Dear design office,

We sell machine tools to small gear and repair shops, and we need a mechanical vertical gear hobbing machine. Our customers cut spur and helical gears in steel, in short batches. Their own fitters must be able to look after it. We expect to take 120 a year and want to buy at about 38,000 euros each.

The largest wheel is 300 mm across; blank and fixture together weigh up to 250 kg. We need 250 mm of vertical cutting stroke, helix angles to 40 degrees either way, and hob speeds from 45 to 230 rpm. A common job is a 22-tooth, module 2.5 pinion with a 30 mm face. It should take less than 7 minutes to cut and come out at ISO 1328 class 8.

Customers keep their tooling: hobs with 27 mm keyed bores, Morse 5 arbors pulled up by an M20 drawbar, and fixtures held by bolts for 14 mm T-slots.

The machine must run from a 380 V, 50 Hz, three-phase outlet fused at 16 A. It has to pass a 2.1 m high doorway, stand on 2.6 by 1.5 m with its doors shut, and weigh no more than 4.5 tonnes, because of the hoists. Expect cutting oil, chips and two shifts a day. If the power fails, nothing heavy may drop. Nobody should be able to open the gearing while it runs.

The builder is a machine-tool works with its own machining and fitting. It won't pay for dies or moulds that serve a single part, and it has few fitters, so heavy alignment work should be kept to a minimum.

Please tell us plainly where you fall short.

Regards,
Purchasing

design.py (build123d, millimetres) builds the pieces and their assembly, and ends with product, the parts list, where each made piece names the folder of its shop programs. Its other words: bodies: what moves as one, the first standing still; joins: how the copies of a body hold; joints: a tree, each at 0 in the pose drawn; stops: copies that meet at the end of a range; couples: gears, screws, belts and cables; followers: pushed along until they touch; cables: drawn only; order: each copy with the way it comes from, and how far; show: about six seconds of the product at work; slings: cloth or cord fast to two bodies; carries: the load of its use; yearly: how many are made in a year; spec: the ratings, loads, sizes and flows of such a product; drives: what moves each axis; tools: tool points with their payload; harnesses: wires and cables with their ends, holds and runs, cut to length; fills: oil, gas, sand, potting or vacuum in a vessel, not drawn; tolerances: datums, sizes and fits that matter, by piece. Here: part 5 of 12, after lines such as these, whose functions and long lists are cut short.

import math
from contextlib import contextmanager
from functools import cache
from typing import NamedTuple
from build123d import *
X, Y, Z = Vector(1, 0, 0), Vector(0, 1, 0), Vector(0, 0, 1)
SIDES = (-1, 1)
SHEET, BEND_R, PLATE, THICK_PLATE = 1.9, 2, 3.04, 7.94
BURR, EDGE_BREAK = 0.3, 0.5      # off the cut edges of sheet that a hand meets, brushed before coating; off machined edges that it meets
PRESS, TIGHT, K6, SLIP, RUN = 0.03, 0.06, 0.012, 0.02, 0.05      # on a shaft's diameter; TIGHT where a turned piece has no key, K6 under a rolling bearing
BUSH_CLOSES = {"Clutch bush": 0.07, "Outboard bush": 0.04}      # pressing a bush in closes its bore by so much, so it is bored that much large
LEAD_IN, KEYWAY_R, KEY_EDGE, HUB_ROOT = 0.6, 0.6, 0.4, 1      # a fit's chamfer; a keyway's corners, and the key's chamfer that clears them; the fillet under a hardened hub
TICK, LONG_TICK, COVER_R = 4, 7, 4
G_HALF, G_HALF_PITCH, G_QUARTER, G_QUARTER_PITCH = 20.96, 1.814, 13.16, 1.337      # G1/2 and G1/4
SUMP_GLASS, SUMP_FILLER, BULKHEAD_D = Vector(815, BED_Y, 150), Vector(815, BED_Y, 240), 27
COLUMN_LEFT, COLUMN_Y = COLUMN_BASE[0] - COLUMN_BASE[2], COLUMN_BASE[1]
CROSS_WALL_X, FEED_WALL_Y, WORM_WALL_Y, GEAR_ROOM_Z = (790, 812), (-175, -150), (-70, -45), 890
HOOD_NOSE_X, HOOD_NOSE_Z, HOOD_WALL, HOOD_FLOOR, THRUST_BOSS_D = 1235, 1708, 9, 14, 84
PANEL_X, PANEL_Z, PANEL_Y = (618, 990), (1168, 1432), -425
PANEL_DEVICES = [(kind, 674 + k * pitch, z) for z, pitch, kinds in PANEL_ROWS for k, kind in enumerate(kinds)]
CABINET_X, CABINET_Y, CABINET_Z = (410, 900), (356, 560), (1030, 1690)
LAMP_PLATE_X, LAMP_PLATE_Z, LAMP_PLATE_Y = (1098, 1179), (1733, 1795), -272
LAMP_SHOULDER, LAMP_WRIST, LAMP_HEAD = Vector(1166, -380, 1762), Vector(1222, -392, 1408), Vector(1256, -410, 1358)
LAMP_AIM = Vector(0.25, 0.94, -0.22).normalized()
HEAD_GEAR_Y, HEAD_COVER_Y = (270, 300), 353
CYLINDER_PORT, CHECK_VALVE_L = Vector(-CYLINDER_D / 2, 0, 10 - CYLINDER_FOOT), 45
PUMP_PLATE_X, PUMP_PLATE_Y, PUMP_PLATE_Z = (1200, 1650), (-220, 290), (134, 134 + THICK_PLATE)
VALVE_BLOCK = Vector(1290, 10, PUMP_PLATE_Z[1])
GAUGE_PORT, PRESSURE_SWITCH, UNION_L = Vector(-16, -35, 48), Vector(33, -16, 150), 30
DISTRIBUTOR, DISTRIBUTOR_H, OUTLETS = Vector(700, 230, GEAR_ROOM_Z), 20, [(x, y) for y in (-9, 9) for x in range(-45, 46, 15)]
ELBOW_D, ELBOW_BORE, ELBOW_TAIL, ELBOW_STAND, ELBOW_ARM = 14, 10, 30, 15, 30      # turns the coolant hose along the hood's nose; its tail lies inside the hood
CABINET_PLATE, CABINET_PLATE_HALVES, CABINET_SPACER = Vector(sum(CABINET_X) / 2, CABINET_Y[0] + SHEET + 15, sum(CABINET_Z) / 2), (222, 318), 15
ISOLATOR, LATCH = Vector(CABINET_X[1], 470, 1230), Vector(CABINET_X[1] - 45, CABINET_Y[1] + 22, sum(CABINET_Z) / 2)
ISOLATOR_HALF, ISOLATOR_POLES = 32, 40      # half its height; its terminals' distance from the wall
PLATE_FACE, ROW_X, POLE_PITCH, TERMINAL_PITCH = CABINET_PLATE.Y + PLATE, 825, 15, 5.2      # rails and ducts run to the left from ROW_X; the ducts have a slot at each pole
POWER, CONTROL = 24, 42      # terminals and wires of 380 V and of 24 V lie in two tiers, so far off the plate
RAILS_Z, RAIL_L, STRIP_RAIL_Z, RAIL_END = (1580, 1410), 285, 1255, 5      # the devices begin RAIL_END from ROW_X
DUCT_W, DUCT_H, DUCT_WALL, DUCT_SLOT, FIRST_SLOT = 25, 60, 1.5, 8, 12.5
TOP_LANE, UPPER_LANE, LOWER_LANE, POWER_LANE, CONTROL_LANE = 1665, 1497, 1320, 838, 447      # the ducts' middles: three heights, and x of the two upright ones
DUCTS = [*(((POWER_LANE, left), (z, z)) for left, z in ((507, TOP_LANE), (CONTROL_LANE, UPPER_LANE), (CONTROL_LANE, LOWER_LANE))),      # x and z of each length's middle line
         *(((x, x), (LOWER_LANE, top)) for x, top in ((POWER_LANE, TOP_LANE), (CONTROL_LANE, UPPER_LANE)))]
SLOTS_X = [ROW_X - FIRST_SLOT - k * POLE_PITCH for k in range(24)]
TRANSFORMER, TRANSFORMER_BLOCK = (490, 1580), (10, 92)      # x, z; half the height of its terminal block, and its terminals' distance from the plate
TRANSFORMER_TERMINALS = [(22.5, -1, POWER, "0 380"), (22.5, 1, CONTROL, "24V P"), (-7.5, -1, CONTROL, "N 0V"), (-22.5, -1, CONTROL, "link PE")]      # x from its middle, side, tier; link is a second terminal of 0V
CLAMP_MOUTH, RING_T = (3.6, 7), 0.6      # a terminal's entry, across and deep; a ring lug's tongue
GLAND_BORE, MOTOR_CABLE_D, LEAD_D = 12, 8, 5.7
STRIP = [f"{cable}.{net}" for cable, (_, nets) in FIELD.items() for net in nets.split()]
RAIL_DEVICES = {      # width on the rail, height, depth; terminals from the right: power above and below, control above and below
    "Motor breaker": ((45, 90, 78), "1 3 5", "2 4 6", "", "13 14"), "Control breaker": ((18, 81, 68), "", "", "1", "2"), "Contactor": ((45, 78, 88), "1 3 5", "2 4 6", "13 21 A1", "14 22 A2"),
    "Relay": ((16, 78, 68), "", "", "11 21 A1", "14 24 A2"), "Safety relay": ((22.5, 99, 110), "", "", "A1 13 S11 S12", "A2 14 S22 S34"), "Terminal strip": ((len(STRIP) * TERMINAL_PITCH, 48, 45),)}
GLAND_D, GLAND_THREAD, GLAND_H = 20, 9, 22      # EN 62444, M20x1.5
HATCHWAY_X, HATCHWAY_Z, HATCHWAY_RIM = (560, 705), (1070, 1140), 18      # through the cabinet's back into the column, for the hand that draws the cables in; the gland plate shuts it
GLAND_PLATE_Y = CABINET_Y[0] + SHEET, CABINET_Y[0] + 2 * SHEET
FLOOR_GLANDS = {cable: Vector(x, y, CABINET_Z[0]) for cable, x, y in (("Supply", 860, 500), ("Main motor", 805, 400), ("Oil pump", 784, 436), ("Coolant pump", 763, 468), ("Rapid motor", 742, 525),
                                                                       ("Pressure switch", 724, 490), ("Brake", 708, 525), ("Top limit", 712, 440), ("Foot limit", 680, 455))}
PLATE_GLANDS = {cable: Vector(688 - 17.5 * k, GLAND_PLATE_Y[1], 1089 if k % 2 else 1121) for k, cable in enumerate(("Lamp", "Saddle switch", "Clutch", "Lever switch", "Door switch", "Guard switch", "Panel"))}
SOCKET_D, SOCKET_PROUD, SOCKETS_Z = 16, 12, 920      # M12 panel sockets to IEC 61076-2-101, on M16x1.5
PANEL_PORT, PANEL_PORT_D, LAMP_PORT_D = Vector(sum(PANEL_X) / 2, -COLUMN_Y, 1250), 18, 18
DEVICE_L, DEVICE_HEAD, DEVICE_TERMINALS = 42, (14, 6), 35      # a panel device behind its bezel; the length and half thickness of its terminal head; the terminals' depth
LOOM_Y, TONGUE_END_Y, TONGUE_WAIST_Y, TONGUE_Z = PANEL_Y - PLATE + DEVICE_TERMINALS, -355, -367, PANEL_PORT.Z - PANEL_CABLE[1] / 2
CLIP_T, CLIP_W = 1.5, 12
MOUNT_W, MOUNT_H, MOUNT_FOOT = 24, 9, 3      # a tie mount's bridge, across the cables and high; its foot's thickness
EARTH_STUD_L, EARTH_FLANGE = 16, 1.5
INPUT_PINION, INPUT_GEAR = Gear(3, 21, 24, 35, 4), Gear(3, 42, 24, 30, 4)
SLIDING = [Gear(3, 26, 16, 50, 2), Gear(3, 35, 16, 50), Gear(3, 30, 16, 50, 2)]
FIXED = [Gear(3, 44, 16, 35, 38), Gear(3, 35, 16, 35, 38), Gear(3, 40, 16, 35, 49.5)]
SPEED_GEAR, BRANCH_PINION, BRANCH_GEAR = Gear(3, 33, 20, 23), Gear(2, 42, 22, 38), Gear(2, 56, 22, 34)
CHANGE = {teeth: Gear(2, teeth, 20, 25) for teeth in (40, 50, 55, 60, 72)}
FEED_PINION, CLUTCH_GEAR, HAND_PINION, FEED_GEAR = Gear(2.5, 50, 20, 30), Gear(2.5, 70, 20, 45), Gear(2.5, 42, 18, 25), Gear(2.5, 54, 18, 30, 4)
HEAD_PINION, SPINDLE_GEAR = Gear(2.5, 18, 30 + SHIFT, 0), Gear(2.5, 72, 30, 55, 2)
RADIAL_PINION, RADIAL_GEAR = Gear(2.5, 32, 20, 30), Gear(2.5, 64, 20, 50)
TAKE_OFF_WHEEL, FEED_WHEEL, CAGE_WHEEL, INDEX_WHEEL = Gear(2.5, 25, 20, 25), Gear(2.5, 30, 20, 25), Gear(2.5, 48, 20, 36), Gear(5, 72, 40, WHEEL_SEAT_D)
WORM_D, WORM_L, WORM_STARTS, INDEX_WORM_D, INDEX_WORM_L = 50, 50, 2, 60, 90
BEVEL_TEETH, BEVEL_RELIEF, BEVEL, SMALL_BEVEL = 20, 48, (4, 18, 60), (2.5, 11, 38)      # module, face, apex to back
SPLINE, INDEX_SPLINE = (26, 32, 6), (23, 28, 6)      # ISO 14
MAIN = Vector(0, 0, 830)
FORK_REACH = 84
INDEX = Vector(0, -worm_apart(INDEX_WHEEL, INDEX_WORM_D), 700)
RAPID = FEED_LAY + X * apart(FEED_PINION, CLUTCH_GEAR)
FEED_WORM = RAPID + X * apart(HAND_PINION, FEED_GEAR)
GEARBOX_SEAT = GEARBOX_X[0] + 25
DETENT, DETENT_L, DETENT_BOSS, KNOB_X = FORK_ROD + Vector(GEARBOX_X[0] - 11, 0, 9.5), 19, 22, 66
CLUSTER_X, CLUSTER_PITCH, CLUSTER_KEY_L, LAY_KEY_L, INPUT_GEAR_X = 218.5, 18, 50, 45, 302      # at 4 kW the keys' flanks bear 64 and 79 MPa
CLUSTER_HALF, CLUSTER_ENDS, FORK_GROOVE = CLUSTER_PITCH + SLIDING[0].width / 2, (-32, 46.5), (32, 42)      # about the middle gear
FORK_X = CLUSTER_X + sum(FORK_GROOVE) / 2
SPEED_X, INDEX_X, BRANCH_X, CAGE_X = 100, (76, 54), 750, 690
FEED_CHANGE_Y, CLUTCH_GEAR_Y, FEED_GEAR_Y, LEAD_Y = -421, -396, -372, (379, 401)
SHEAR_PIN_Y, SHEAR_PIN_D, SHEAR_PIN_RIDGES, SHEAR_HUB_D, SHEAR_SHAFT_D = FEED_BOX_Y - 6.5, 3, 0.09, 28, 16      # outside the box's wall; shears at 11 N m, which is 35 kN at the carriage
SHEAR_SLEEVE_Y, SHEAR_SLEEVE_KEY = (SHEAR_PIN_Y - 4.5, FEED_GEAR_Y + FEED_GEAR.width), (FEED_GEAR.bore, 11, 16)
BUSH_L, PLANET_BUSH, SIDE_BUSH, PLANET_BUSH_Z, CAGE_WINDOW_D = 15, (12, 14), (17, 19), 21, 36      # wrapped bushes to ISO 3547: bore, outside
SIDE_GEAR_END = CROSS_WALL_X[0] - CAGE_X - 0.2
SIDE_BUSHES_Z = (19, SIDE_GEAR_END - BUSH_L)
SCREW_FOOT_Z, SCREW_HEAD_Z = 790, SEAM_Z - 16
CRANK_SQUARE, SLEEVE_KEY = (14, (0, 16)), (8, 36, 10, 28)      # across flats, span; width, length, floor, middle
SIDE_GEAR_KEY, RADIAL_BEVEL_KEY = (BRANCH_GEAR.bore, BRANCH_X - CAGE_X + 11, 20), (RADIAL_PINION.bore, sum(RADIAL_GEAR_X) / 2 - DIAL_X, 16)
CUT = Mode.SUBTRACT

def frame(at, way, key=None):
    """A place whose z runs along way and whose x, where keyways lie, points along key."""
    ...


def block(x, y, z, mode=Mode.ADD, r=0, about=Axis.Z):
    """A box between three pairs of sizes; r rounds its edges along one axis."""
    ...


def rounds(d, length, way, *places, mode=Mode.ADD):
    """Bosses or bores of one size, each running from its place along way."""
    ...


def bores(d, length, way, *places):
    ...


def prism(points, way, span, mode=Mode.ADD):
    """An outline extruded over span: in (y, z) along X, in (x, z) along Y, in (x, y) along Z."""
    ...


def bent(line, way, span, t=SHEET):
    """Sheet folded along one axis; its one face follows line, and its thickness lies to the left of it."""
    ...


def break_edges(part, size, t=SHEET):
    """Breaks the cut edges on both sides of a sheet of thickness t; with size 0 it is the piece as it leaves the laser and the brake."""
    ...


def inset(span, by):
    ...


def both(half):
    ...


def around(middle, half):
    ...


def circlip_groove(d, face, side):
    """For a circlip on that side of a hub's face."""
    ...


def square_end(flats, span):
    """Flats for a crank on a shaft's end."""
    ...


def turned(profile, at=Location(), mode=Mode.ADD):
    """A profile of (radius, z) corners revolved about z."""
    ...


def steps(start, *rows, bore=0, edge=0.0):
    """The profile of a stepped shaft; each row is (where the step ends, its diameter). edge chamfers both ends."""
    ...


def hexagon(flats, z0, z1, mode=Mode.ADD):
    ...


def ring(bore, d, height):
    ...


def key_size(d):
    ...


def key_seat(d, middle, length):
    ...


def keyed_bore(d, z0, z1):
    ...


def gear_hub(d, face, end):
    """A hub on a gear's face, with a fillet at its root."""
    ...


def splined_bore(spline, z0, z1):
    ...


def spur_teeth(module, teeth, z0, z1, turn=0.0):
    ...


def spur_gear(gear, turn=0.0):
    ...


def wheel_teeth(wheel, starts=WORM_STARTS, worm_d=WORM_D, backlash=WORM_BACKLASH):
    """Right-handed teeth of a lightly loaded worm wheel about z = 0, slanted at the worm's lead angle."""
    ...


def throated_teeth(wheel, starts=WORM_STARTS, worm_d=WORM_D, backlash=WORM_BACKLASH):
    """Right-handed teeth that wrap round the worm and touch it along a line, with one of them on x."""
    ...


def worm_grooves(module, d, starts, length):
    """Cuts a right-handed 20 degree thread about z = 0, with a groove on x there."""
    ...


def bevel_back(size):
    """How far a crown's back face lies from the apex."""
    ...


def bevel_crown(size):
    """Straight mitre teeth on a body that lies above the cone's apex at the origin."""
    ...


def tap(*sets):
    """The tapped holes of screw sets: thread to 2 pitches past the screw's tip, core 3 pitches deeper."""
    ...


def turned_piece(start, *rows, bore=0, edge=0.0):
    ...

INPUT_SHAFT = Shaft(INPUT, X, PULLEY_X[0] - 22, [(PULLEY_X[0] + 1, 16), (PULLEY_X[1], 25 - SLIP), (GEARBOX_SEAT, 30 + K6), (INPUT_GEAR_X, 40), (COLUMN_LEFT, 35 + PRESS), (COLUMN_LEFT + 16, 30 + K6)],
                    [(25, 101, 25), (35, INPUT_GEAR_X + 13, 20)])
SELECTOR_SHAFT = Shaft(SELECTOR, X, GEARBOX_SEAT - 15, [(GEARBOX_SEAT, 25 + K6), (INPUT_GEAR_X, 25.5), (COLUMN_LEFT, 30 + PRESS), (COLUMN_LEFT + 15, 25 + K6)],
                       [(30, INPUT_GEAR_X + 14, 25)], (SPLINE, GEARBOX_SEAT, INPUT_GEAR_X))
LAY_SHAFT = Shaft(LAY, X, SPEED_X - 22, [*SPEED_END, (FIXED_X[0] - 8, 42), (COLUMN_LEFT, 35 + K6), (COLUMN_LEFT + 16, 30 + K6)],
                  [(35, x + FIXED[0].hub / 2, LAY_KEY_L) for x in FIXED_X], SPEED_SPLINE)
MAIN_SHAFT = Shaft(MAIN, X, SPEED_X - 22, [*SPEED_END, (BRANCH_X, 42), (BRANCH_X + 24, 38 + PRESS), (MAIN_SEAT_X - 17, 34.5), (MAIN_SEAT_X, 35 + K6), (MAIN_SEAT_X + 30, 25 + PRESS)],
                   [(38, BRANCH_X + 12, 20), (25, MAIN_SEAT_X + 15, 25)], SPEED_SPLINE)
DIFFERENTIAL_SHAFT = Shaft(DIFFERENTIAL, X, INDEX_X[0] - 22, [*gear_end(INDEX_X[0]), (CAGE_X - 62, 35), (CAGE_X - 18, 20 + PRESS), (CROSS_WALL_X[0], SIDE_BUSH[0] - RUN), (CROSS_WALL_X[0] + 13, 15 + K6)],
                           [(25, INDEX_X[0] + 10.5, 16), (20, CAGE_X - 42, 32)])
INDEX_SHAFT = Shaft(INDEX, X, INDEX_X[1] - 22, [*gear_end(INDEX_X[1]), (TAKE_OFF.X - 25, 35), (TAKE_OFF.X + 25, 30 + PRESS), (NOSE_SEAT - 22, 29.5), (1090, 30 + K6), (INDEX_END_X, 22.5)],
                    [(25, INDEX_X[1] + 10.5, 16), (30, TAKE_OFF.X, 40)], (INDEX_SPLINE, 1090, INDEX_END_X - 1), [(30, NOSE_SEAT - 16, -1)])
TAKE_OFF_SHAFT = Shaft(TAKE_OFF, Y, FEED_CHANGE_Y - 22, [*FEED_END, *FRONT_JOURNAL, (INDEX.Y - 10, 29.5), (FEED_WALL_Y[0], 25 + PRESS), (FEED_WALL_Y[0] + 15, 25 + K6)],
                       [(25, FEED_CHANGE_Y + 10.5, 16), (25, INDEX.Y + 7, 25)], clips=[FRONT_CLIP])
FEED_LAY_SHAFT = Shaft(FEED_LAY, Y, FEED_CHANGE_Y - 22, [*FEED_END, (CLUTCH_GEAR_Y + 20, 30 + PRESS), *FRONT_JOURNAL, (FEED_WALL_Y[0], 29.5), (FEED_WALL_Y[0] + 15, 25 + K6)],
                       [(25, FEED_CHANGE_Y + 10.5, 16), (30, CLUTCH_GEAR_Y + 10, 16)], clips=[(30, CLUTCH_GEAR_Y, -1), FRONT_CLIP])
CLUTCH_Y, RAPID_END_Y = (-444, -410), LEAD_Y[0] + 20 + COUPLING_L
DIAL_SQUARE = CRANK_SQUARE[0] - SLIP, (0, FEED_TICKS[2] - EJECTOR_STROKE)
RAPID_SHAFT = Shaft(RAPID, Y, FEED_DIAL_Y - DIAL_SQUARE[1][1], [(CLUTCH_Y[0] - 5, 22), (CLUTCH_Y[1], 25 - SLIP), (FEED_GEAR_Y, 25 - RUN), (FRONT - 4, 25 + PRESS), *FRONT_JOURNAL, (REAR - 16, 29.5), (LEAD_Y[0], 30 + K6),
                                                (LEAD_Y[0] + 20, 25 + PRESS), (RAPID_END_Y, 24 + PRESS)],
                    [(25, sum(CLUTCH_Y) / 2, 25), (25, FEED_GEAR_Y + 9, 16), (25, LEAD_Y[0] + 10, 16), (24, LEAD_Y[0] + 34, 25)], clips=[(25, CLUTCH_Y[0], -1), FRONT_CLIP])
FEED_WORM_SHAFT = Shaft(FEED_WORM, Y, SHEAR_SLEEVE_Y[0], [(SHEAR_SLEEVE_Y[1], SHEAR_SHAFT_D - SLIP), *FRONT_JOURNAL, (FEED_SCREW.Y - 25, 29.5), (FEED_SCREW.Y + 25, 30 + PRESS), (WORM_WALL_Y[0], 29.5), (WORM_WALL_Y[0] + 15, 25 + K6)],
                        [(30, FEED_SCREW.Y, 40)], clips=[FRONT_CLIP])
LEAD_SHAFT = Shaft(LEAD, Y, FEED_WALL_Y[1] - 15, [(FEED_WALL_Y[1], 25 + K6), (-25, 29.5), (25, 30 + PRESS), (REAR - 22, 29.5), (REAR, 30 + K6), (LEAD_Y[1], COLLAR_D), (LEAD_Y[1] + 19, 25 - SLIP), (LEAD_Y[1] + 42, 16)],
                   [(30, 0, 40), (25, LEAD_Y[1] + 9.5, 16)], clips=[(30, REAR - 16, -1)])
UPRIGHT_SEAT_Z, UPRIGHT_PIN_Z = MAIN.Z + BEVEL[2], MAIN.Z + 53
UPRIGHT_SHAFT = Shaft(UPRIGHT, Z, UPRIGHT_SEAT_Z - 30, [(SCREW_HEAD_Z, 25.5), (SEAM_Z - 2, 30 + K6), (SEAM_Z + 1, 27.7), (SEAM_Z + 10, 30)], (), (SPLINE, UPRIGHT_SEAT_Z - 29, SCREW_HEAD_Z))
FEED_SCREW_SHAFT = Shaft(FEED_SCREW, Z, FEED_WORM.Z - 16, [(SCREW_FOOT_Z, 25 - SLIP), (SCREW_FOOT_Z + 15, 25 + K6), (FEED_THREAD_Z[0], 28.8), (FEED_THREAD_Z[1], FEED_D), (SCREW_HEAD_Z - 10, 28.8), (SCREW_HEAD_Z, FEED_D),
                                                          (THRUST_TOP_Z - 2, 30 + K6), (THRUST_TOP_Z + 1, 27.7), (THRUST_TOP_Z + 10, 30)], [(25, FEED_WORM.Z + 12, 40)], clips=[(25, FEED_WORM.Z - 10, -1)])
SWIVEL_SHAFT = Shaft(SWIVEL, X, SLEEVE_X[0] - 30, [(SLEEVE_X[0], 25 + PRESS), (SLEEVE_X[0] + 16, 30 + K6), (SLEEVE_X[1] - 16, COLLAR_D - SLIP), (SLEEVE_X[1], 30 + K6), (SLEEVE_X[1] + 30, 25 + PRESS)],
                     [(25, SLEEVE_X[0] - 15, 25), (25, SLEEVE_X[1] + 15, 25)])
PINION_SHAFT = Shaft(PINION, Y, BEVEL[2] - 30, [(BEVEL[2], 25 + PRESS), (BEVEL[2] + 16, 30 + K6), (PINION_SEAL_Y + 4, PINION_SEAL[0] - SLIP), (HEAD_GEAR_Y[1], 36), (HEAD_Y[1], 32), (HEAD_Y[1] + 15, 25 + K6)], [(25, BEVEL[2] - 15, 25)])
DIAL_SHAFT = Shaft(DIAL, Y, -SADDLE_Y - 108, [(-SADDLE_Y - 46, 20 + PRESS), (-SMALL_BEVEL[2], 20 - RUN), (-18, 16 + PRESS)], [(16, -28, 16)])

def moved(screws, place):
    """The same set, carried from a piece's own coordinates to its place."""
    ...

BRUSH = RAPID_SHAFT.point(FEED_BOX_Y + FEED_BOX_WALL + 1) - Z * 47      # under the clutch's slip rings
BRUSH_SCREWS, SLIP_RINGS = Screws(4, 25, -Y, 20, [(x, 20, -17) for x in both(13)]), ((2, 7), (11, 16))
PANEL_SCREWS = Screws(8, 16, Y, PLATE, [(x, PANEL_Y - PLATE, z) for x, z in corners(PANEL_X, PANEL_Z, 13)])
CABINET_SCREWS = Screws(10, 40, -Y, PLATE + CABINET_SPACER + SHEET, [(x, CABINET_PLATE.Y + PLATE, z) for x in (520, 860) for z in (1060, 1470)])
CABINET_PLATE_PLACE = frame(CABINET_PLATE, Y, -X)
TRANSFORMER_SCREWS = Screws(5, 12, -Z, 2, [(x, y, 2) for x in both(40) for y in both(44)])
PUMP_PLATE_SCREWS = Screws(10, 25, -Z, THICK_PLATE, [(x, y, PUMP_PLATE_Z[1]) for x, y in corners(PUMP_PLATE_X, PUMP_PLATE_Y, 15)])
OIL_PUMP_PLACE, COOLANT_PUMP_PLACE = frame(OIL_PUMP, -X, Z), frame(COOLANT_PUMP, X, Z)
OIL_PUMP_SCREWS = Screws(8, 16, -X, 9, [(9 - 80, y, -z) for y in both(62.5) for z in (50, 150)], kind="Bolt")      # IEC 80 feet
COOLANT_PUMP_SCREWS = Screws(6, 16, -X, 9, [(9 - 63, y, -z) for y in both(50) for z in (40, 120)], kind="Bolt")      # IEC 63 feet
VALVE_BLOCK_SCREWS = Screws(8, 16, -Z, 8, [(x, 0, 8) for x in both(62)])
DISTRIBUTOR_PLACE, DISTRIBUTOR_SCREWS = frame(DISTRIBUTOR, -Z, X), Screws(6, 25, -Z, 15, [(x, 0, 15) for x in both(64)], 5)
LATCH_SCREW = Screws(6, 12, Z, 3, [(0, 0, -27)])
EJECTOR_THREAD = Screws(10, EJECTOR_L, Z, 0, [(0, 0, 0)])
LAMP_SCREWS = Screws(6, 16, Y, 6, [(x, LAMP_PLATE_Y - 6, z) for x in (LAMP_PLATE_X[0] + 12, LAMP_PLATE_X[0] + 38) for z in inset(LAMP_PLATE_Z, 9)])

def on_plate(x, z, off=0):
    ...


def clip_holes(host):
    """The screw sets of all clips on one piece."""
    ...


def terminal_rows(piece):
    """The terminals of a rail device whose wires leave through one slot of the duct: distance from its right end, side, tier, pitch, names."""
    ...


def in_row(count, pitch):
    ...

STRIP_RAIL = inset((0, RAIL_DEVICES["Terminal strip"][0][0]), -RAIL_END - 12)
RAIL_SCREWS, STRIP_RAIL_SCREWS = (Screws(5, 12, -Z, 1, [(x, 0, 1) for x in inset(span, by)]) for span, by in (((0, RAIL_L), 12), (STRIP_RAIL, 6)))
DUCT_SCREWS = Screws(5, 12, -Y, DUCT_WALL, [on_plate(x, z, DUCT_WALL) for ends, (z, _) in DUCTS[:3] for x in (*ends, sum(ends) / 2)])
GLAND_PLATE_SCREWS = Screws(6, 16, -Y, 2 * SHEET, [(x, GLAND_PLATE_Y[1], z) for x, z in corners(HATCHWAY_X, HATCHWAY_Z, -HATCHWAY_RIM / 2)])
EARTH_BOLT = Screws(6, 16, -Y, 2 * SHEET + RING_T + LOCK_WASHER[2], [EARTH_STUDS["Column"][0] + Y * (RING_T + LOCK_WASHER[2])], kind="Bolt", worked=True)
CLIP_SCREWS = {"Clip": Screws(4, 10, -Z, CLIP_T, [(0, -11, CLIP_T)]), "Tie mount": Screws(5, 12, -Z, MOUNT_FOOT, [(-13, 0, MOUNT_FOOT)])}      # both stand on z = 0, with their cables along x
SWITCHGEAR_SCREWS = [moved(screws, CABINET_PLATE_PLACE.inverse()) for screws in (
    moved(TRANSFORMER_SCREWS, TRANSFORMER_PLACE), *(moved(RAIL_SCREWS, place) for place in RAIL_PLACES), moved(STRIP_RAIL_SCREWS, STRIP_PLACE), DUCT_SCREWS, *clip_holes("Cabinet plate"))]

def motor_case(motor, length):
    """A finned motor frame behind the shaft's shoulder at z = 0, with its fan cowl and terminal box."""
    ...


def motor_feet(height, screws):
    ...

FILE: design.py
def make_panel(edge=BURR):
    with BuildPart() as part:
        block(PANEL_X, (PANEL_Y - PLATE, PANEL_Y), PANEL_Z, r=6, about=Axis.Y)
        break_edges(part, edge, PLATE)
        bores(22.5, PLATE, -Y, *((x, PANEL_Y, z) for _, x, z in PANEL_DEVICES))      # 22 mm devices
        PANEL_SCREWS.clearance()
    return part.part


def terminal_head():
    """Two flats on a panel device's back, where the wires enter."""
    length, half = DEVICE_HEAD
    for side in SIDES:
        block((side * half, side * 12), both(12), (-DEVICE_L, length - DEVICE_L), CUT)


def make_bezel():
    with BuildPart() as part:
        turned([(0, -DEVICE_L), (11, -DEVICE_L), (11, 0), (15.5, 0), (15.5, 7), (14, 9), (12, 9), (12, 3), (0, 3)])
        terminal_head()
    return part.part


def make_cable_tongue():
    """Welded to the panel's back. The panel's cable comes over its turned-down end, is tied at the waist, and is earthed on a stud under it."""
    with BuildPart() as part:
        bent([(TONGUE_END_Y, TONGUE_Z - 12), (TONGUE_END_Y, TONGUE_Z), (PANEL_Y, TONGUE_Z), (PANEL_Y, TONGUE_Z - 25)], X, around(PANEL_PORT.X, 9))
        for side in SIDES:
            block(around(PANEL_PORT.X + side * 9, 3), around(TONGUE_WAIST_Y, 3.5), (TONGUE_Z - SHEET, TONGUE_Z), CUT, r=1)
    return part.part


def make_device_nut():
    return ring(22, 29, 6)


def make_button():
    return turned_piece(3, (11, 23.6), edge=1)


def make_stop_button():
    with BuildPart() as part:
        add(make_bezel())
        turned([(0, 3), (11.8, 3), (11.8, 14), (21, 14), (21, 24, 6), (0, 27)])
    return part.part


def make_selector():
    with BuildPart() as part:
        turned([(0, 3), (11.8, 3), (11.8, 9.2), (15, 9.2), (15, 13), (0, 13)])
        block(both(14), both(4), (13, 26), r=3)
    return part.part


def make_signal_lamp():
    with BuildPart() as part:
        turned([(0, -DEVICE_L), (11, -DEVICE_L), (11, 0), (16, 0), (16, 13, 8), (0, 14)])
        terminal_head()
    return part.part


def make_cabinet(edge=BURR):
    (x0, x1), (y0, y1) = CABINET_X, CABINET_Y
    with BuildPart() as part:
        bent([(x0 + 18, y1), (x0, y1), (x0, y0), (x1, y0), (x1, y1), (x1 - 18, y1)], Z, CABINET_Z)
        break_edges(part, edge)
        CABINET_SCREWS.clearance()
        block(HATCHWAY_X, (y0, y0 + SHEET), HATCHWAY_Z, CUT, r=12, about=Axis.Y)
        for screws in (GLAND_PLATE_SCREWS, EARTH_BOLT):
            screws.clearance()
        bores(22.5, SHEET, -X, ISOLATOR)
    return part.part


def cabinet_end(z, inward):
    """A plate that is welded into the cabinet, with a lip for the door's seal."""
    y0, y1 = CABINET_Y
    block(inset(CABINET_X, SHEET), (y0 + SHEET, y1 - 6), (z, z + inward * SHEET), r=2)
    bent([(y0 + 20, z), (y1, z), (y1, z + inward * 11)][::inward], X, inset(CABINET_X, 19))


def make_cabinet_roof():
    with BuildPart() as part:
        cabinet_end(CABINET_Z[1], -1)
    return part.part


def make_cabinet_floor():
    with BuildPart() as part:
        cabinet_end(CABINET_Z[0], 1)
        bores(GLAND_D + 0.5, SHEET, Z, *FLOOR_GLANDS.values())
    return part.part


def make_cabinet_door(edge=BURR):
    (x0, x1), y = CABINET_X, CABINET_Y[1] + 2
    with BuildPart() as part:
        bent([(x1, y), (x1, y + 20), (x0, y + 20), (x0, y)], Z, inset(CABINET_Z, 4.5))
        bent([(y, CABINET_Z[0]), (y + 20, CABINET_Z[0]), (y + 20, CABINET_Z[1]), (y, CABINET_Z[1])], X, inset(CABINET_X, 4.5))
        break_edges(part, edge)
        bores(22.5, SHEET, -Y, LATCH)
    return part.part


def make_door_seal():
    span = CABINET_Y[1], CABINET_Y[1] + 3.2
    with BuildPart() as part:
        block(CABINET_X, span, CABINET_Z)
        block(inset(CABINET_X, 9), span, inset(CABINET_Z, 9), CUT)
    return part.part


def m12_mouth(at, out):
    """An M12 connector to IEC 61076-2-101, with its insert."""
    bores(12, 9, -out, at)
    rounds(8.2, 9, -out, at)


def make_lamp_base():
    with BuildPart() as part:
        block(LAMP_PLATE_X, (LAMP_PLATE_Y - 6, LAMP_PLATE_Y), LAMP_PLATE_Z, r=5, about=Axis.Y)
        rounds(22, LAMP_PLATE_Y - LAMP_SHOULDER.Y - 12, -Y, (LAMP_SHOULDER.X, LAMP_PLATE_Y, LAMP_SHOULDER.Z))
        rounds(10, 30, -Y, LAMP_SHOULDER + Y * 14)
        m12_mouth((LAMP_SHOULDER.X, LAMP_PLATE_Y, LAMP_SHOULDER.Z), Y)
        LAMP_SCREWS.clearance()
    return part.part


def make_lamp_joint():
    return turned_piece(0, (12, 46), bore=10.1, edge=3)


def make_lamp_arm():
    start, end = LAMP_SHOULDER - Y * 12, LAMP_WRIST
    with BuildPart() as part:
        rounds(28, 20, -Y, LAMP_SHOULDER)
        rounds(15, (end - start).length, end - start, start)
        bores(10.1, 17, -Y, LAMP_SHOULDER)
        add(Solid.make_sphere(17).translate(end), mode=CUT)
    return part.part


def make_lamp_wrist():
    with BuildPart() as part:
        Sphere(17)
        rounds(22, 26, -X, (0, 0, 0))
    return part.part


def make_lamp_head():
    with BuildPart() as part:
        turned([(0, 0), (36, 0), (40, 5), (40, 50), (0, 50)], frame(LAMP_HEAD, LAMP_AIM))
        neck = LAMP_HEAD + LAMP_AIM * 22 - LAMP_WRIST
        rounds(14, neck.length, neck, LAMP_WRIST)
        add(Solid.make_sphere(17).translate(LAMP_WRIST), mode=CUT)
    return part.part


def make_lamp_shade():
    with BuildPart() as part:
        turned([(0, 50), (40, 50), (45, 90), (42, 90), (37, 62), (0, 62)])
    return part.part



def make_pump_plate():
    with BuildPart() as part:
        block(PUMP_PLATE_X, PUMP_PLATE_Y, PUMP_PLATE_Z, r=10)
        PUMP_PLATE_SCREWS.clearance()
        tap(moved(OIL_PUMP_SCREWS, OIL_PUMP_PLACE), moved(COOLANT_PUMP_SCREWS, COOLANT_PUMP_PLACE), moved(VALVE_BLOCK_SCREWS, Location(VALVE_BLOCK)), *clip_holes("Pump plate"))
    return part.part


def make_oil_pump():
    with BuildPart() as part:
        motor_case("Oil pump", 235)
        turned([(0, 0), (60, 0), (60, 10), (40, 75), (0, 75)])
        block(both(42), both(36), (75, 150), r=14)
        for side in SIDES:
            bores(G_HALF, 14, -Y * side, (0, side * 36, 112))
        motor_feet(80, OIL_PUMP_SCREWS)
    return part.part


def make_coolant_pump():
    with BuildPart() as part:
        motor_case("Coolant pump", 190)
        turned(steps(0, (15, 60), (55, 120), (70, 40), edge=2))
        rounds(34, 80, X, (0, 0, 35))
        bores(G_HALF, 14, -X, (80, 0, 35))
        bores(G_HALF, 14, -Z, (0, 0, 70))
        motor_feet(63, COOLANT_PUMP_SCREWS)
    return part.part


def make_valve_block():
    with BuildPart() as part:
        block(both(72), both(35), (0, VALVE_BLOCK_SCREWS.grip), r=8)
        block(both(50), both(35), (0, 80))
        rounds(60, 110, Z, (-16, 0, 80))      # filter
        rounds(27, 55, Z, (33, 16, 80))      # relief valve
        rounds(27, 70, -Z, PRESSURE_SWITCH)
        m12_mouth(PRESSURE_SWITCH, Z)
        bores(G_QUARTER, 13, Y, GAUGE_PORT)
        VALVE_BLOCK_SCREWS.clearance()
    return part.part

def make_check_valve():
    with BuildPart() as part:
        turned(steps(-11, (0, G_QUARTER), (6, 19)))
        block(both(15), both(15), (6, CHECK_VALVE_L), r=3)
    return part.part


def make_pressure_gauge():
    with BuildPart() as part:
        turned(steps(-11, (0, G_QUARTER), (14, 12), (40, 63), edge=1))
        hexagon(17, 0, 8)
        bores(57, 2, -Z, Z * 40)
    return part.part


def make_union():
    with BuildPart() as part:
        turned(steps(-12, (0, G_HALF), (UNION_L, 18), bore=10, edge=1))
        for z in (0, UNION_L - 16):
            hexagon(27, z, z + 10)
        bores(10, UNION_L, Z, (0, 0, 0))
    return part.part


def make_distributor():
    with BuildPart() as part:
        block(both(72), both(21), (0, DISTRIBUTOR_H), r=2)
        rounds(11, 22, Z, *((x, y, DISTRIBUTOR_H) for x, y in OUTLETS))      # metering valves
        rounds(14, 16, -Y, (50, -21, 10))
        DISTRIBUTOR_SCREWS.clearance()
    return part.part


def make_strainer():
    with BuildPart() as part:
        turned(steps(-60, (-40, 18), (0, BULKHEAD_D), (8, 44), (90, 50), edge=1))
        turned(steps(-60, (10, 12), (88, 46)), mode=CUT)
        for way in (X, Y):      # windows, which the gauze covers
            bores(16, 50, way, *(Z * z - way * 25 for z in (26, 49, 72)))
    return part.part


def make_bulkhead_nut():
    with BuildPart() as part:
        hexagon(41, 0, 10)
        bores(BULKHEAD_D, 10, Z, (0, 0, 0))
    return part.part


def make_gland(bore=GLAND_BORE):
    with BuildPart() as part:
        turned(steps(-GLAND_THREAD, (0, GLAND_D), (GLAND_H, 23), edge=1))
        hexagon(24, 0, 5)
        bores(bore, GLAND_H, Z, (0, 0, 0))
        bores(GLAND_BORE, GLAND_THREAD + GLAND_H - 10, Z, (0, 0, -GLAND_THREAD))
    return part.part


def make_gland_nut():
    with BuildPart() as part:
        hexagon(26, 0, 6)
        bores(GLAND_D, 6, Z, (0, 0, 0))
    return part.part


def make_gland_plate():
    with BuildPart() as part:
        block(inset(HATCHWAY_X, -HATCHWAY_RIM), GLAND_PLATE_Y, inset(HATCHWAY_Z, -HATCHWAY_RIM), r=COVER_R, about=Axis.Y)
        bores(GLAND_D + 0.5, SHEET, -Y, *PLATE_GLANDS.values())
        for screws in (GLAND_PLATE_SCREWS, EARTH_BOLT):
            screws.clearance()
    return part.part


def make_clip():
    r, screw = CLIP_T + LEAD_D / 2, CLIP_SCREWS["Clip"]
    with BuildPart() as part:
        prism([(-r, 0), (r, 0), (r, 2 * r, r - 0.5), (-r, 2 * r, r - 0.5)], X, both(CLIP_W / 2))
        block(both(CLIP_W / 2), (0, screw.seats[0][1] - CLIP_W / 2), (0, CLIP_T), r=3)
        bores(LEAD_D, CLIP_W, X, (-CLIP_W / 2, 0, r))
        screw.clearance()
    return part.part


def make_tie_mount():
    screw = CLIP_SCREWS["Tie mount"]
    with BuildPart() as part:
        prism(mirrored([(MOUNT_W / 2, 0), (MOUNT_W / 2, MOUNT_H, 1.5)]), X, both(CLIP_W / 2))
        block((0, screw.seats[0][0] - 7), both(7), (0, MOUNT_FOOT), r=3)
        block(both(3.5), both(MOUNT_W / 2), (MOUNT_FOOT, MOUNT_H - 3), CUT)
        screw.clearance()
    return part.part


def make_panel_socket():
    with BuildPart() as part:
        turned(steps(-GLAND_THREAD, (0, SOCKET_D), (SOCKET_PROUD, 15), edge=0.5))
        hexagon(18, 0, 4)
        m12_mouth(Z * SOCKET_PROUD, Z)
    return part.part


def make_earth_stud():
    return turned_piece(0, (EARTH_FLANGE, 10), (EARTH_STUD_L, 6))


def make_grommet():
    return turned_piece(-10, (0, 10.3), (3, 15), bore=LEAD_D + 0.3)


def make_hose_grommet():
    return turned_piece(-HOOD_WALL, (0, 18.5), (3, 24), bore=14)


def make_hose_elbow():
    with BuildPart() as part:
        turned(steps(-ELBOW_TAIL, (3, ELBOW_D + 0.3), (ELBOW_STAND + 9, 18), edge=1))
        rounds(ELBOW_D, ELBOW_ARM, X, Z * ELBOW_STAND)
        bores(ELBOW_BORE, ELBOW_TAIL + ELBOW_STAND + 6, Z, Z * -ELBOW_TAIL)
        bores(ELBOW_BORE - 1, ELBOW_ARM, X, Z * ELBOW_STAND)
    return part.part


def make_cabinet_spacer():
    return ring(11, 22, CABINET_SPACER)


def make_cabinet_plate():
    inward = CABINET_PLATE_PLACE.inverse()
    notch_x, notch_z = (inset(span, -HATCHWAY_RIM - 4) for span in (HATCHWAY_X, HATCHWAY_Z))
    with BuildPart() as part:
        block(*(both(half) for half in CABINET_PLATE_HALVES), (0, PLATE), r=6)
        block([CABINET_PLATE.X - x for x in notch_x], (-CABINET_PLATE_HALVES[1] - 10, notch_z[1] - CABINET_PLATE.Z), (0, PLATE), CUT, r=6)      # round the gland plate
        moved(CABINET_SCREWS, inward).clearance()
        tap(*SWITCHGEAR_SCREWS)
    return part.part


def mirrored(half):
    return half + [(-y, *rest) for y, *rest in reversed(half)]


def rail(span, screws):      # DIN rail 35 x 7.5
    prism(mirrored([(13.5, 0), (13.5, 6.5), (17.5, 6.5), (17.5, 7.5), (12.5, 7.5), (12.5, 1)]), X, span)
    screws.clearance()


def make_rail():
    with BuildPart() as part:
        rail((0, RAIL_L), RAIL_SCREWS)
    return part.part


def make_rail_device(name):
    """A housing with its terminals' shoulders, mouths and screws, and the clips that snap over the rail's flanges."""
    width, height, depth = RAIL_DEVICES[name][0]
    terminals = [(u + v, side, tier) for u, side, tier, pitch, names in terminal_rows(name) for v in in_row(len(names), pitch)]
    if name == "Terminal strip":
        terminals = [(width / 2 + v, side, POWER) for v in in_row(len(STRIP), TERMINAL_PITCH) for side in SIDES]
    with BuildPart() as part:
        clip = [(16, 7.5), (16, 20), (17.5, 20), (17.5, 6.5), (17, 6.5), (17.7, 4), (18.7, 4), (18.7, 20), (20, 20)]
        prism(mirrored([*clip, (20, 4), (height / 2, 4), (height / 2, 0.7 * depth), (height / 4, 0.7 * depth), (height / 4, depth)]), X, inset((0, width), 0.25))
        for edge in {side for _, side, _ in terminals}:
            row = [(u, tier) for u, side, tier in terminals if side == edge]
            bores(*CLAMP_MOUTH, -Y * edge, *((u, edge * height / 2, tier) for u, tier in row))
            bores(4, 2, -Z, *((u, edge * (height / 2 - (4 if tier == POWER else 10)), 0.7 * depth) for u, tier in row))
    return part.part


def make_terminal_strip():
    length = RAIL_DEVICES["Terminal strip"][0][0]
    with BuildPart() as part:
        add(make_rail_device("Terminal strip"))
        rail(STRIP_RAIL, STRIP_RAIL_SCREWS)
        for span in ((-RAIL_END, 0.25), (length - 0.25, length + RAIL_END)):      # end brackets
            block(span, both(22), (4, 35))
    return part.part


def duct_layer(wider, heights, mode=Mode.ADD):
    """A layer of all five lengths of duct, between two distances from the plate."""
    for xs, zs in DUCTS:
        block(inset(sorted(xs), -DUCT_W / 2 - wider), [PLATE_FACE + y for y in heights], inset(zs, -DUCT_W / 2 - wider), mode)


def make_duct():
    with BuildPart() as part:
        for wider, heights in ((0, (0, DUCT_H - 5)), (-0.5, (DUCT_H - 5, DUCT_H - 3)), (0, (DUCT_H - 3, DUCT_H - 1))):      # with a groove for the lid
            duct_layer(wider, heights)
        duct_layer(-DUCT_WALL, (DUCT_WALL, DUCT_H), CUT)
        block(around(POWER_LANE, DUCT_W / 2 - DUCT_WALL), (PLATE_FACE + DUCT_WALL, PLATE_FACE + DUCT_H), (LOWER_LANE - DUCT_W, LOWER_LANE), CUT)      # open toward the isolator
        with Locations(*(on_plate(x, z, DUCT_H) for (_, left), (z, _) in DUCTS[:3] for x in SLOTS_X if x > left)):
            Box(DUCT_SLOT, 2 * (DUCT_H - 14), DUCT_W, mode=CUT)
        with Locations(*(on_plate(x, z, DUCT_H) for (x, _), (foot, top) in DUCTS[3:] for z in range(foot + DUCT_W, top - DUCT_W, POLE_PITCH) if abs(z - UPPER_LANE) > 20)):
            Box(DUCT_W, 2 * (DUCT_H - 14), DUCT_SLOT, mode=CUT)
        DUCT_SCREWS.clearance()
    return part.part


def make_duct_lid():
    with BuildPart() as part:
        duct_layer(1, (DUCT_H - 5, DUCT_H))
        duct_layer(0, (DUCT_H - 3, DUCT_H - 1), CUT)
        duct_layer(-0.5, (DUCT_H - 5, DUCT_H - 3), CUT)
    return part.part


def make_transformer():
    half, height = TRANSFORMER_BLOCK
    with BuildPart() as part:
        block(both(48), both(52), (0, 2), r=4)
        block(both(48), both(22), (2, 84))
        block(both(32), both(37), (16, 70), r=8, about=Axis.Z)
        block(both(36), both(half), around(height, 8))
        for x, side, *_ in TRANSFORMER_TERMINALS:
            bores(*CLAMP_MOUTH, -Y * side, *((u - x, side * half, height) for u in in_row(2, POLE_PITCH / 2)))
        TRANSFORMER_SCREWS.clearance()
    return part.part


def make_isolator():
    with BuildPart() as part:
        block(both(28), both(ISOLATOR_HALF), (-62 - SHEET, -SHEET), r=4)
        rounds(22, 12, Z, (0, 0, -SHEET))
        for side in SIDES:
            bores(*CLAMP_MOUTH, -Y * side, *((x, side * ISOLATOR_HALF, -ISOLATOR_POLES) for x in in_row(3, POLE_PITCH)))
    return part.part


def make_isolator_handle():
    with BuildPart() as part:
        turned(steps(0, (14, 64), (22, 52), edge=1))
        block(both(24), both(6), (22, 40), r=4)
        bores(22, 12, Z, (0, 0, 0))
    return part.part


def make_latch():
    return turned_piece(-22, (0, 22), (5, 28), bore=12.1)


def make_latch_insert():
    with BuildPart() as part:
        turned(steps(-24, (-22.1, 18), (5.1, 12), (9, 20)))
        bores(6, 14, Z, (0, 0, -24))
    return part.part


def make_latch_tongue():
    with BuildPart() as part:
        block((-10, 38), both(9), (-27, -24), r=4)
        for side in SIDES:      # ramps that draw the door in
            prism([(side * 4, -24), (side * 9, -24), (side * 9, -25.5)], X, (14, 38), CUT)
        LATCH_SCREW.clearance()
    return part.part



GEARS = ["Input pinion", "Input gear", "Sliding gear 26", "Sliding gear 35", "Sliding gear 30", "Lay gear 44", "Lay gear 35", "Lay gear 40", "Speed gear", "Branch pinion", "Branch gear", *(f"Change gear {teeth}" for teeth in CHANGE),
         "Feed pinion", "Hand pinion", "Feed gear", "Spindle gear", "Radial pinion", "Cluster", "Clutch gear", "Radial gear"]
SHAFTS = {"Input shaft": INPUT_SHAFT, "Selector shaft": SELECTOR_SHAFT, "Lay shaft": LAY_SHAFT, "Main shaft": MAIN_SHAFT, "Differential shaft": DIFFERENTIAL_SHAFT, "Index shaft": INDEX_SHAFT,
          "Take-off shaft": TAKE_OFF_SHAFT, "Feed lay shaft": FEED_LAY_SHAFT, "Rapid shaft": RAPID_SHAFT, "Feed worm shaft": FEED_WORM_SHAFT, "Lead shaft": LEAD_SHAFT, "Upright shaft": UPRIGHT_SHAFT,
          "Feed screw": FEED_SCREW_SHAFT, "Swivel shaft": SWIVEL_SHAFT, "Pinion shaft": PINION_SHAFT, "Dial shaft": DIAL_SHAFT}


def make_input_pinion():
    return spur_gear(INPUT_PINION)


def make_input_gear():
    return spur_gear(INPUT_GEAR)


def make_sliding_gear_26():
    return spur_gear(SLIDING[0])


def make_sliding_gear_35():
    return spur_gear(SLIDING[1])


def make_sliding_gear_30():
    return spur_gear(SLIDING[2])


def make_lay_gear_44():
    return spur_gear(FIXED[0], 180 / FIXED[0].teeth)


def make_lay_gear_35():
    return spur_gear(FIXED[1])


def make_lay_gear_40():
    return spur_gear(FIXED[2], 180 / FIXED[2].teeth)


def make_speed_gear():
    with BuildPart() as part:
        spur_teeth(SPEED_GEAR.module, SPEED_GEAR.teeth, 0, SPEED_GEAR.width)
        splined_bore(INDEX_SPLINE, 0, SPEED_GEAR.width)
    return part.part


def make_branch_pinion():
    return spur_gear(BRANCH_PINION)


def make_branch_gear():
    return spur_gear(BRANCH_GEAR)


def make_change_gear_40():
    return spur_gear(CHANGE[40])


def make_change_gear_50():
    return spur_gear(CHANGE[50])


def make_change_gear_55():
    return spur_gear(CHANGE[55])


def make_change_gear_60():
    return spur_gear(CHANGE[60])


def make_change_gear_72():
    return spur_gear(CHANGE[72])


def make_feed_pinion():
    return spur_gear(FEED_PINION)


def make_hand_pinion():
    return spur_gear(HAND_PINION)


def make_feed_gear():
    return spur_gear(FEED_GEAR)


def make_shear_sleeve():
    """Carries the feed gear, slips on its shaft, and drives it through a shear pin at the far end."""
    front, back = SHEAR_SLEEVE_Y
    with BuildPart() as part:
        turned(steps(0, (FEED_GEAR.width + FEED_GEAR.hub, FEED_GEAR.bore + PRESS), (back - front, SHEAR_HUB_D), bore=SHEAR_SHAFT_D, edge=LEAD_IN))
        key_seat(*SHEAR_SLEEVE_KEY)
        bores(SHEAR_PIN_D, SHEAR_HUB_D, Y, (0, -SHEAR_HUB_D / 2, back - SHEAR_PIN_Y))
    return part.part


def make_spindle_gear():
    return spur_gear(SPINDLE_GEAR)


def make_radial_pinion():
    return spur_gear(RADIAL_PINION)


def plain_shaft(shaft):
    with BuildPart() as part:
        shaft.turn()
    return part.part


def make_input_shaft():
    return plain_shaft(INPUT_SHAFT)


def make_selector_shaft():
    return plain_shaft(SELECTOR_SHAFT)


def make_lay_shaft():
    return plain_shaft(LAY_SHAFT)


def make_main_shaft():
    return plain_shaft(MAIN_SHAFT)


def make_differential_shaft():
    return plain_shaft(DIFFERENTIAL_SHAFT)


def make_index_shaft():
    return plain_shaft(INDEX_SHAFT)


def make_take_off_shaft():
    return plain_shaft(TAKE_OFF_SHAFT)


def make_feed_lay_shaft():
    return plain_shaft(FEED_LAY_SHAFT)


def make_feed_worm_shaft():
    with BuildPart() as part:
        FEED_WORM_SHAFT.turn()
        bores(SHEAR_PIN_D, SHEAR_HUB_D, Y, (0, -SHEAR_HUB_D / 2, SHEAR_PIN_Y - FEED_WORM_SHAFT.start))
    return part.part


def make_lead_shaft():
    return plain_shaft(LEAD_SHAFT)


def make_feed_screw():
    return plain_shaft(FEED_SCREW_SHAFT)


def make_swivel_shaft():
    return plain_shaft(SWIVEL_SHAFT)


def make_upright_shaft():
    with BuildPart() as part:
        UPRIGHT_SHAFT.turn()
        bores(6, 40, Y, (0, -20, UPRIGHT_PIN_Z - UPRIGHT_SHAFT.start))
    return part.part


def make_rapid_shaft():
    with BuildPart() as part:
        RAPID_SHAFT.turn()
        square_end(*DIAL_SQUARE)
        tap(EJECTOR_THREAD)
    return part.part


def make_dial_shaft():
    with BuildPart() as part:
        DIAL_SHAFT.turn()
        square_end(*CRANK_SQUARE)
    return part.part


def make_pinion_shaft():
    with BuildPart() as part:
        PINION_SHAFT.turn()
        end = HEAD_GEAR_Y[1] - PINION_SHAFT.start
        spur_teeth(HEAD_PINION.module, HEAD_PINION.teeth, end - HEAD_PINION.width, end)
    return part.part


def make_cluster():
    """The sleeve that carries the three sliding gears on one key, between two circlips, and has the fork's groove."""
    d, (start, end) = SLIDING[1].bore, CLUSTER_ENDS
    width, _, depth, _ = key_size(d)
    with BuildPart() as part:
        turned(steps(start, (FORK_GROOVE[0], d + K6), (FORK_GROOVE[1], FORK_MOUTH - 1), (end, d - 1), edge=0.3))
        for side in SIDES:
            circlip_groove(d, side * CLUSTER_HALF, side)
        block((d / 2 - depth, d), both(width / 2), (start, FORK_GROOVE[0]), CUT)
        splined_bore(SPLINE, start, end)
    return part.part


def make_cluster_key():
    """With square ends, so that its flanks reach under the outer gears."""
    width, height, _, _ = key_size(SLIDING[1].bore)
    with BuildPart() as part:
        block((0, height), both(width / 2), both(CLUSTER_KEY_L / 2))
        chamfer(part.edges().filter_by(Axis.Z), KEY_EDGE)
    return part.part


FORK_HUB_D, FORK_HUB, FORK_T, FORK_MOUTH = 28, inset((GEARBOX_SEAT - FORK_X, COLUMN_LEFT - FORK_X), 2 * CLUSTER_PITCH), 9.8, 39
FORK_JAWS, FORK_HALF, FORK_WEB = (FORK_REACH - 25, FORK_REACH), 30, 8
FORK_BLADE = [(0, -FORK_HUB_D / 2), (FORK_JAWS[0], -FORK_HALF), (FORK_JAWS[0], FORK_HALF), (0, FORK_HUB_D / 2)]


def make_fork():
    """About its rod, with the cluster's axis on x; the hub's ends stop it in first and third gear."""
    with BuildPart() as part:
        turned(steps(FORK_HUB[0], (FORK_HUB[1], FORK_HUB_D)))
        prism(FORK_BLADE, Z, both(FORK_WEB / 2))
        block(FORK_JAWS, both(FORK_HALF), both(FORK_T / 2))
        bores(FORK_MOUTH, FORK_T, Z, (FORK_REACH, 0, -FORK_T / 2))
        bores(16, 200, Z, (0, 0, -100))
    return part.part


def make_fork_rod():
    hub, r = inset((GEARBOX_SEAT, COLUMN_LEFT), 2 * CLUSTER_PITCH), 8 - RUN / 2
    with BuildPart() as part:
        turned(steps(KNOB_X - 12, (KNOB_X - 2.5, 8), (KNOB_X, 6), (hub[0], 2 * r), (hub[1], 16 + PRESS), (COLUMN_LEFT + 56, 2 * r), edge=1))
        for x in (DETENT.X + k * 2 * CLUSTER_PITCH for k in (-1, 0, 1)):      # a notch for each speed
            turned([(r + 1, x - 3.6), (r - 1.5, x - 1.1), (r - 1.5, x + 1.1), (r + 1, x + 3.6)], mode=CUT)
    return part.part


def make_ball_knob():
    with BuildPart() as part:
        with Locations((0, 0, 10)):
            Sphere(12.5)
        bores(25, 3, -Z, (0, 0, 0))
        bores(8, 14, Z, (0, 0, 0))
    return part.part


def make_ball_plunger():
    with BuildPart() as part:
        turned(steps(0, (19, 10), edge=0.8))
        bores(6.1, 10, Z, (0, 0, 0))
        hexagon(5, 14, 19, CUT)
    return part.part


def make_detent_ball():
    with BuildPart() as part:
        Sphere(3)
    return part.part


def make_clutch_gear():
    with BuildPart() as part:
        spur_teeth(CLUTCH_GEAR.module, CLUTCH_GEAR.teeth, 0, CLUTCH_GEAR.width)
        bores(CLUTCH_GEAR.bore, CLUTCH_GEAR.width, Z, (0, 0, 0))
    return part.part


def make_clutch():
    with BuildPart() as part:
        turned(steps(0, (20, 91), (CLUTCH_Y[1] - CLUTCH_Y[0], 80)))
        for z0, z1 in SLIP_RINGS:
            rounds(2 * (RAPID.Z - BRUSH.Z), z1 - z0, Z, Z * z0)
        keyed_bore(25, 0, 40)
    return part.part

def make_clutch_brush():
    """A holder with a sprung brush on each slip ring."""
    with BuildPart() as part:
        block(both(20), (0, BRUSH_SCREWS.grip), (-28, -6), r=3, about=Axis.Y)
        for span in SLIP_RINGS:
            block(both(3), [CLUTCH_Y[0] + y - BRUSH.Y for y in inset(span, 0.5)], (-6, 0))
        BRUSH_SCREWS.clearance()
    return part.part


def make_clutch_cup():
    face = CLUTCH_Y[1] - CLUTCH_Y[0] + 0.2
    with BuildPart() as part:
        turned([(16, face), (41, face), (41, 21), (47, 21), (47, CLUTCH_GEAR_Y - CLUTCH_Y[0]), (22.5 + PRESS / 2, CLUTCH_GEAR_Y - CLUTCH_Y[0]), (22.5 + PRESS / 2, FEED_GEAR_Y - 0.2 - CLUTCH_Y[0]), (16, FEED_GEAR_Y - 0.2 - CLUTCH_Y[0])])
    return part.part


def make_clutch_bush():
    return turned_piece(0, (FEED_GEAR_Y - CLUTCH_Y[1] - 0.4, 32.07), bore=25 + BUSH_CLOSES["Clutch bush"], edge=0.5)


def make_worm():
    with BuildPart() as part:
        turned(steps(-WORM_L / 2, (WORM_L / 2, WORM_D + 2 * FEED_WHEEL.module)))
        worm_grooves(FEED_WHEEL.module, WORM_D, WORM_STARTS, WORM_L)
        keyed_bore(30, *both(WORM_L / 2))
    return part.part


def worm_wheel(wheel, teeth, hub):
    with BuildPart() as part:
        teeth(wheel)
        turned(steps(0, (hub, 40)))
        keyed_bore(wheel.bore, -10, 40)
    return part.part


def make_take_off_wheel():
    return worm_wheel(TAKE_OFF_WHEEL, wheel_teeth, FEED_WALL_Y[0] - INDEX.Y)


def make_feed_wheel():
    return worm_wheel(FEED_WHEEL, throated_teeth, SCREW_FOOT_Z - FEED_WORM.Z)


def make_bevel():
    with BuildPart() as part:
        add(bevel_crown(BEVEL))
        gear_hub(40, bevel_back(BEVEL), BEVEL[2])
        keyed_bore(25, 0, BEVEL[2])
    return part.part


def splined_bevel(length):
    add(bevel_crown(BEVEL))
    turned(steps(44, (BEVEL[2], 54), (BEVEL[2] + length, 45 + K6)))
    splined_bore(SPLINE, 0, BEVEL[2] + length)
    bores(SPLINE[1] + 2, BEVEL_RELIEF, Z, (0, 0, 0))      # the spline stays clear of the hardened crown


def make_upright_bevel():
    with BuildPart() as part:
        splined_bevel(25)
        bores(6, 60, Y, (0, -30, UPRIGHT_PIN_Z - MAIN.Z))
    return part.part


def make_sliding_bevel():
    with BuildPart() as part:
        splined_bevel(70)
        circlip_groove(45, BEVEL[2] + 64, 1)
    return part.part


def small_bevel(*rows):
    add(bevel_crown(SMALL_BEVEL))
    turned(steps(27, *rows))


def make_driving_side_gear():
    with BuildPart() as part:
        small_bevel((SMALL_BEVEL[2], 44), (BRANCH_X - CAGE_X, 36 - RUN), (SIDE_GEAR_END, 27.9))
        turned(steps(BRANCH_X - CAGE_X, (BRANCH_X - CAGE_X + BRANCH_GEAR.width, BRANCH_GEAR.bore + PRESS)))
        key_seat(*SIDE_GEAR_KEY)
        turned(steps(0, (SIDE_BUSHES_Z[0] + BUSH_L, SIDE_BUSH[1]), (SIDE_BUSHES_Z[1], SIDE_BUSH[0] + 1), (SIDE_GEAR_END, SIDE_BUSH[1])), mode=CUT)
    return part.part


def make_driven_side_gear():
    with BuildPart() as part:
        small_bevel((SMALL_BEVEL[2] + 1.9, 44), (62, 36 - RUN))
        keyed_bore(20, 0, 62)
    return part.part


def make_planet():
    with BuildPart() as part:
        add(bevel_crown(SMALL_BEVEL))
        gear_hub(22, bevel_back(SMALL_BEVEL), SMALL_BEVEL[2])
        bores(PLANET_BUSH[1], SMALL_BEVEL[2], Z, (0, 0, 0))
    return part.part


def make_wrapped_bush(bore, outside):
    return turned_piece(0, (BUSH_L, outside + PRESS), bore=bore, edge=0.3)


def make_planet_pin():
    return turned_piece(18, (SMALL_BEVEL[2] + 0.1, 12 - RUN), (52, 18 + PRESS), edge=0.5)
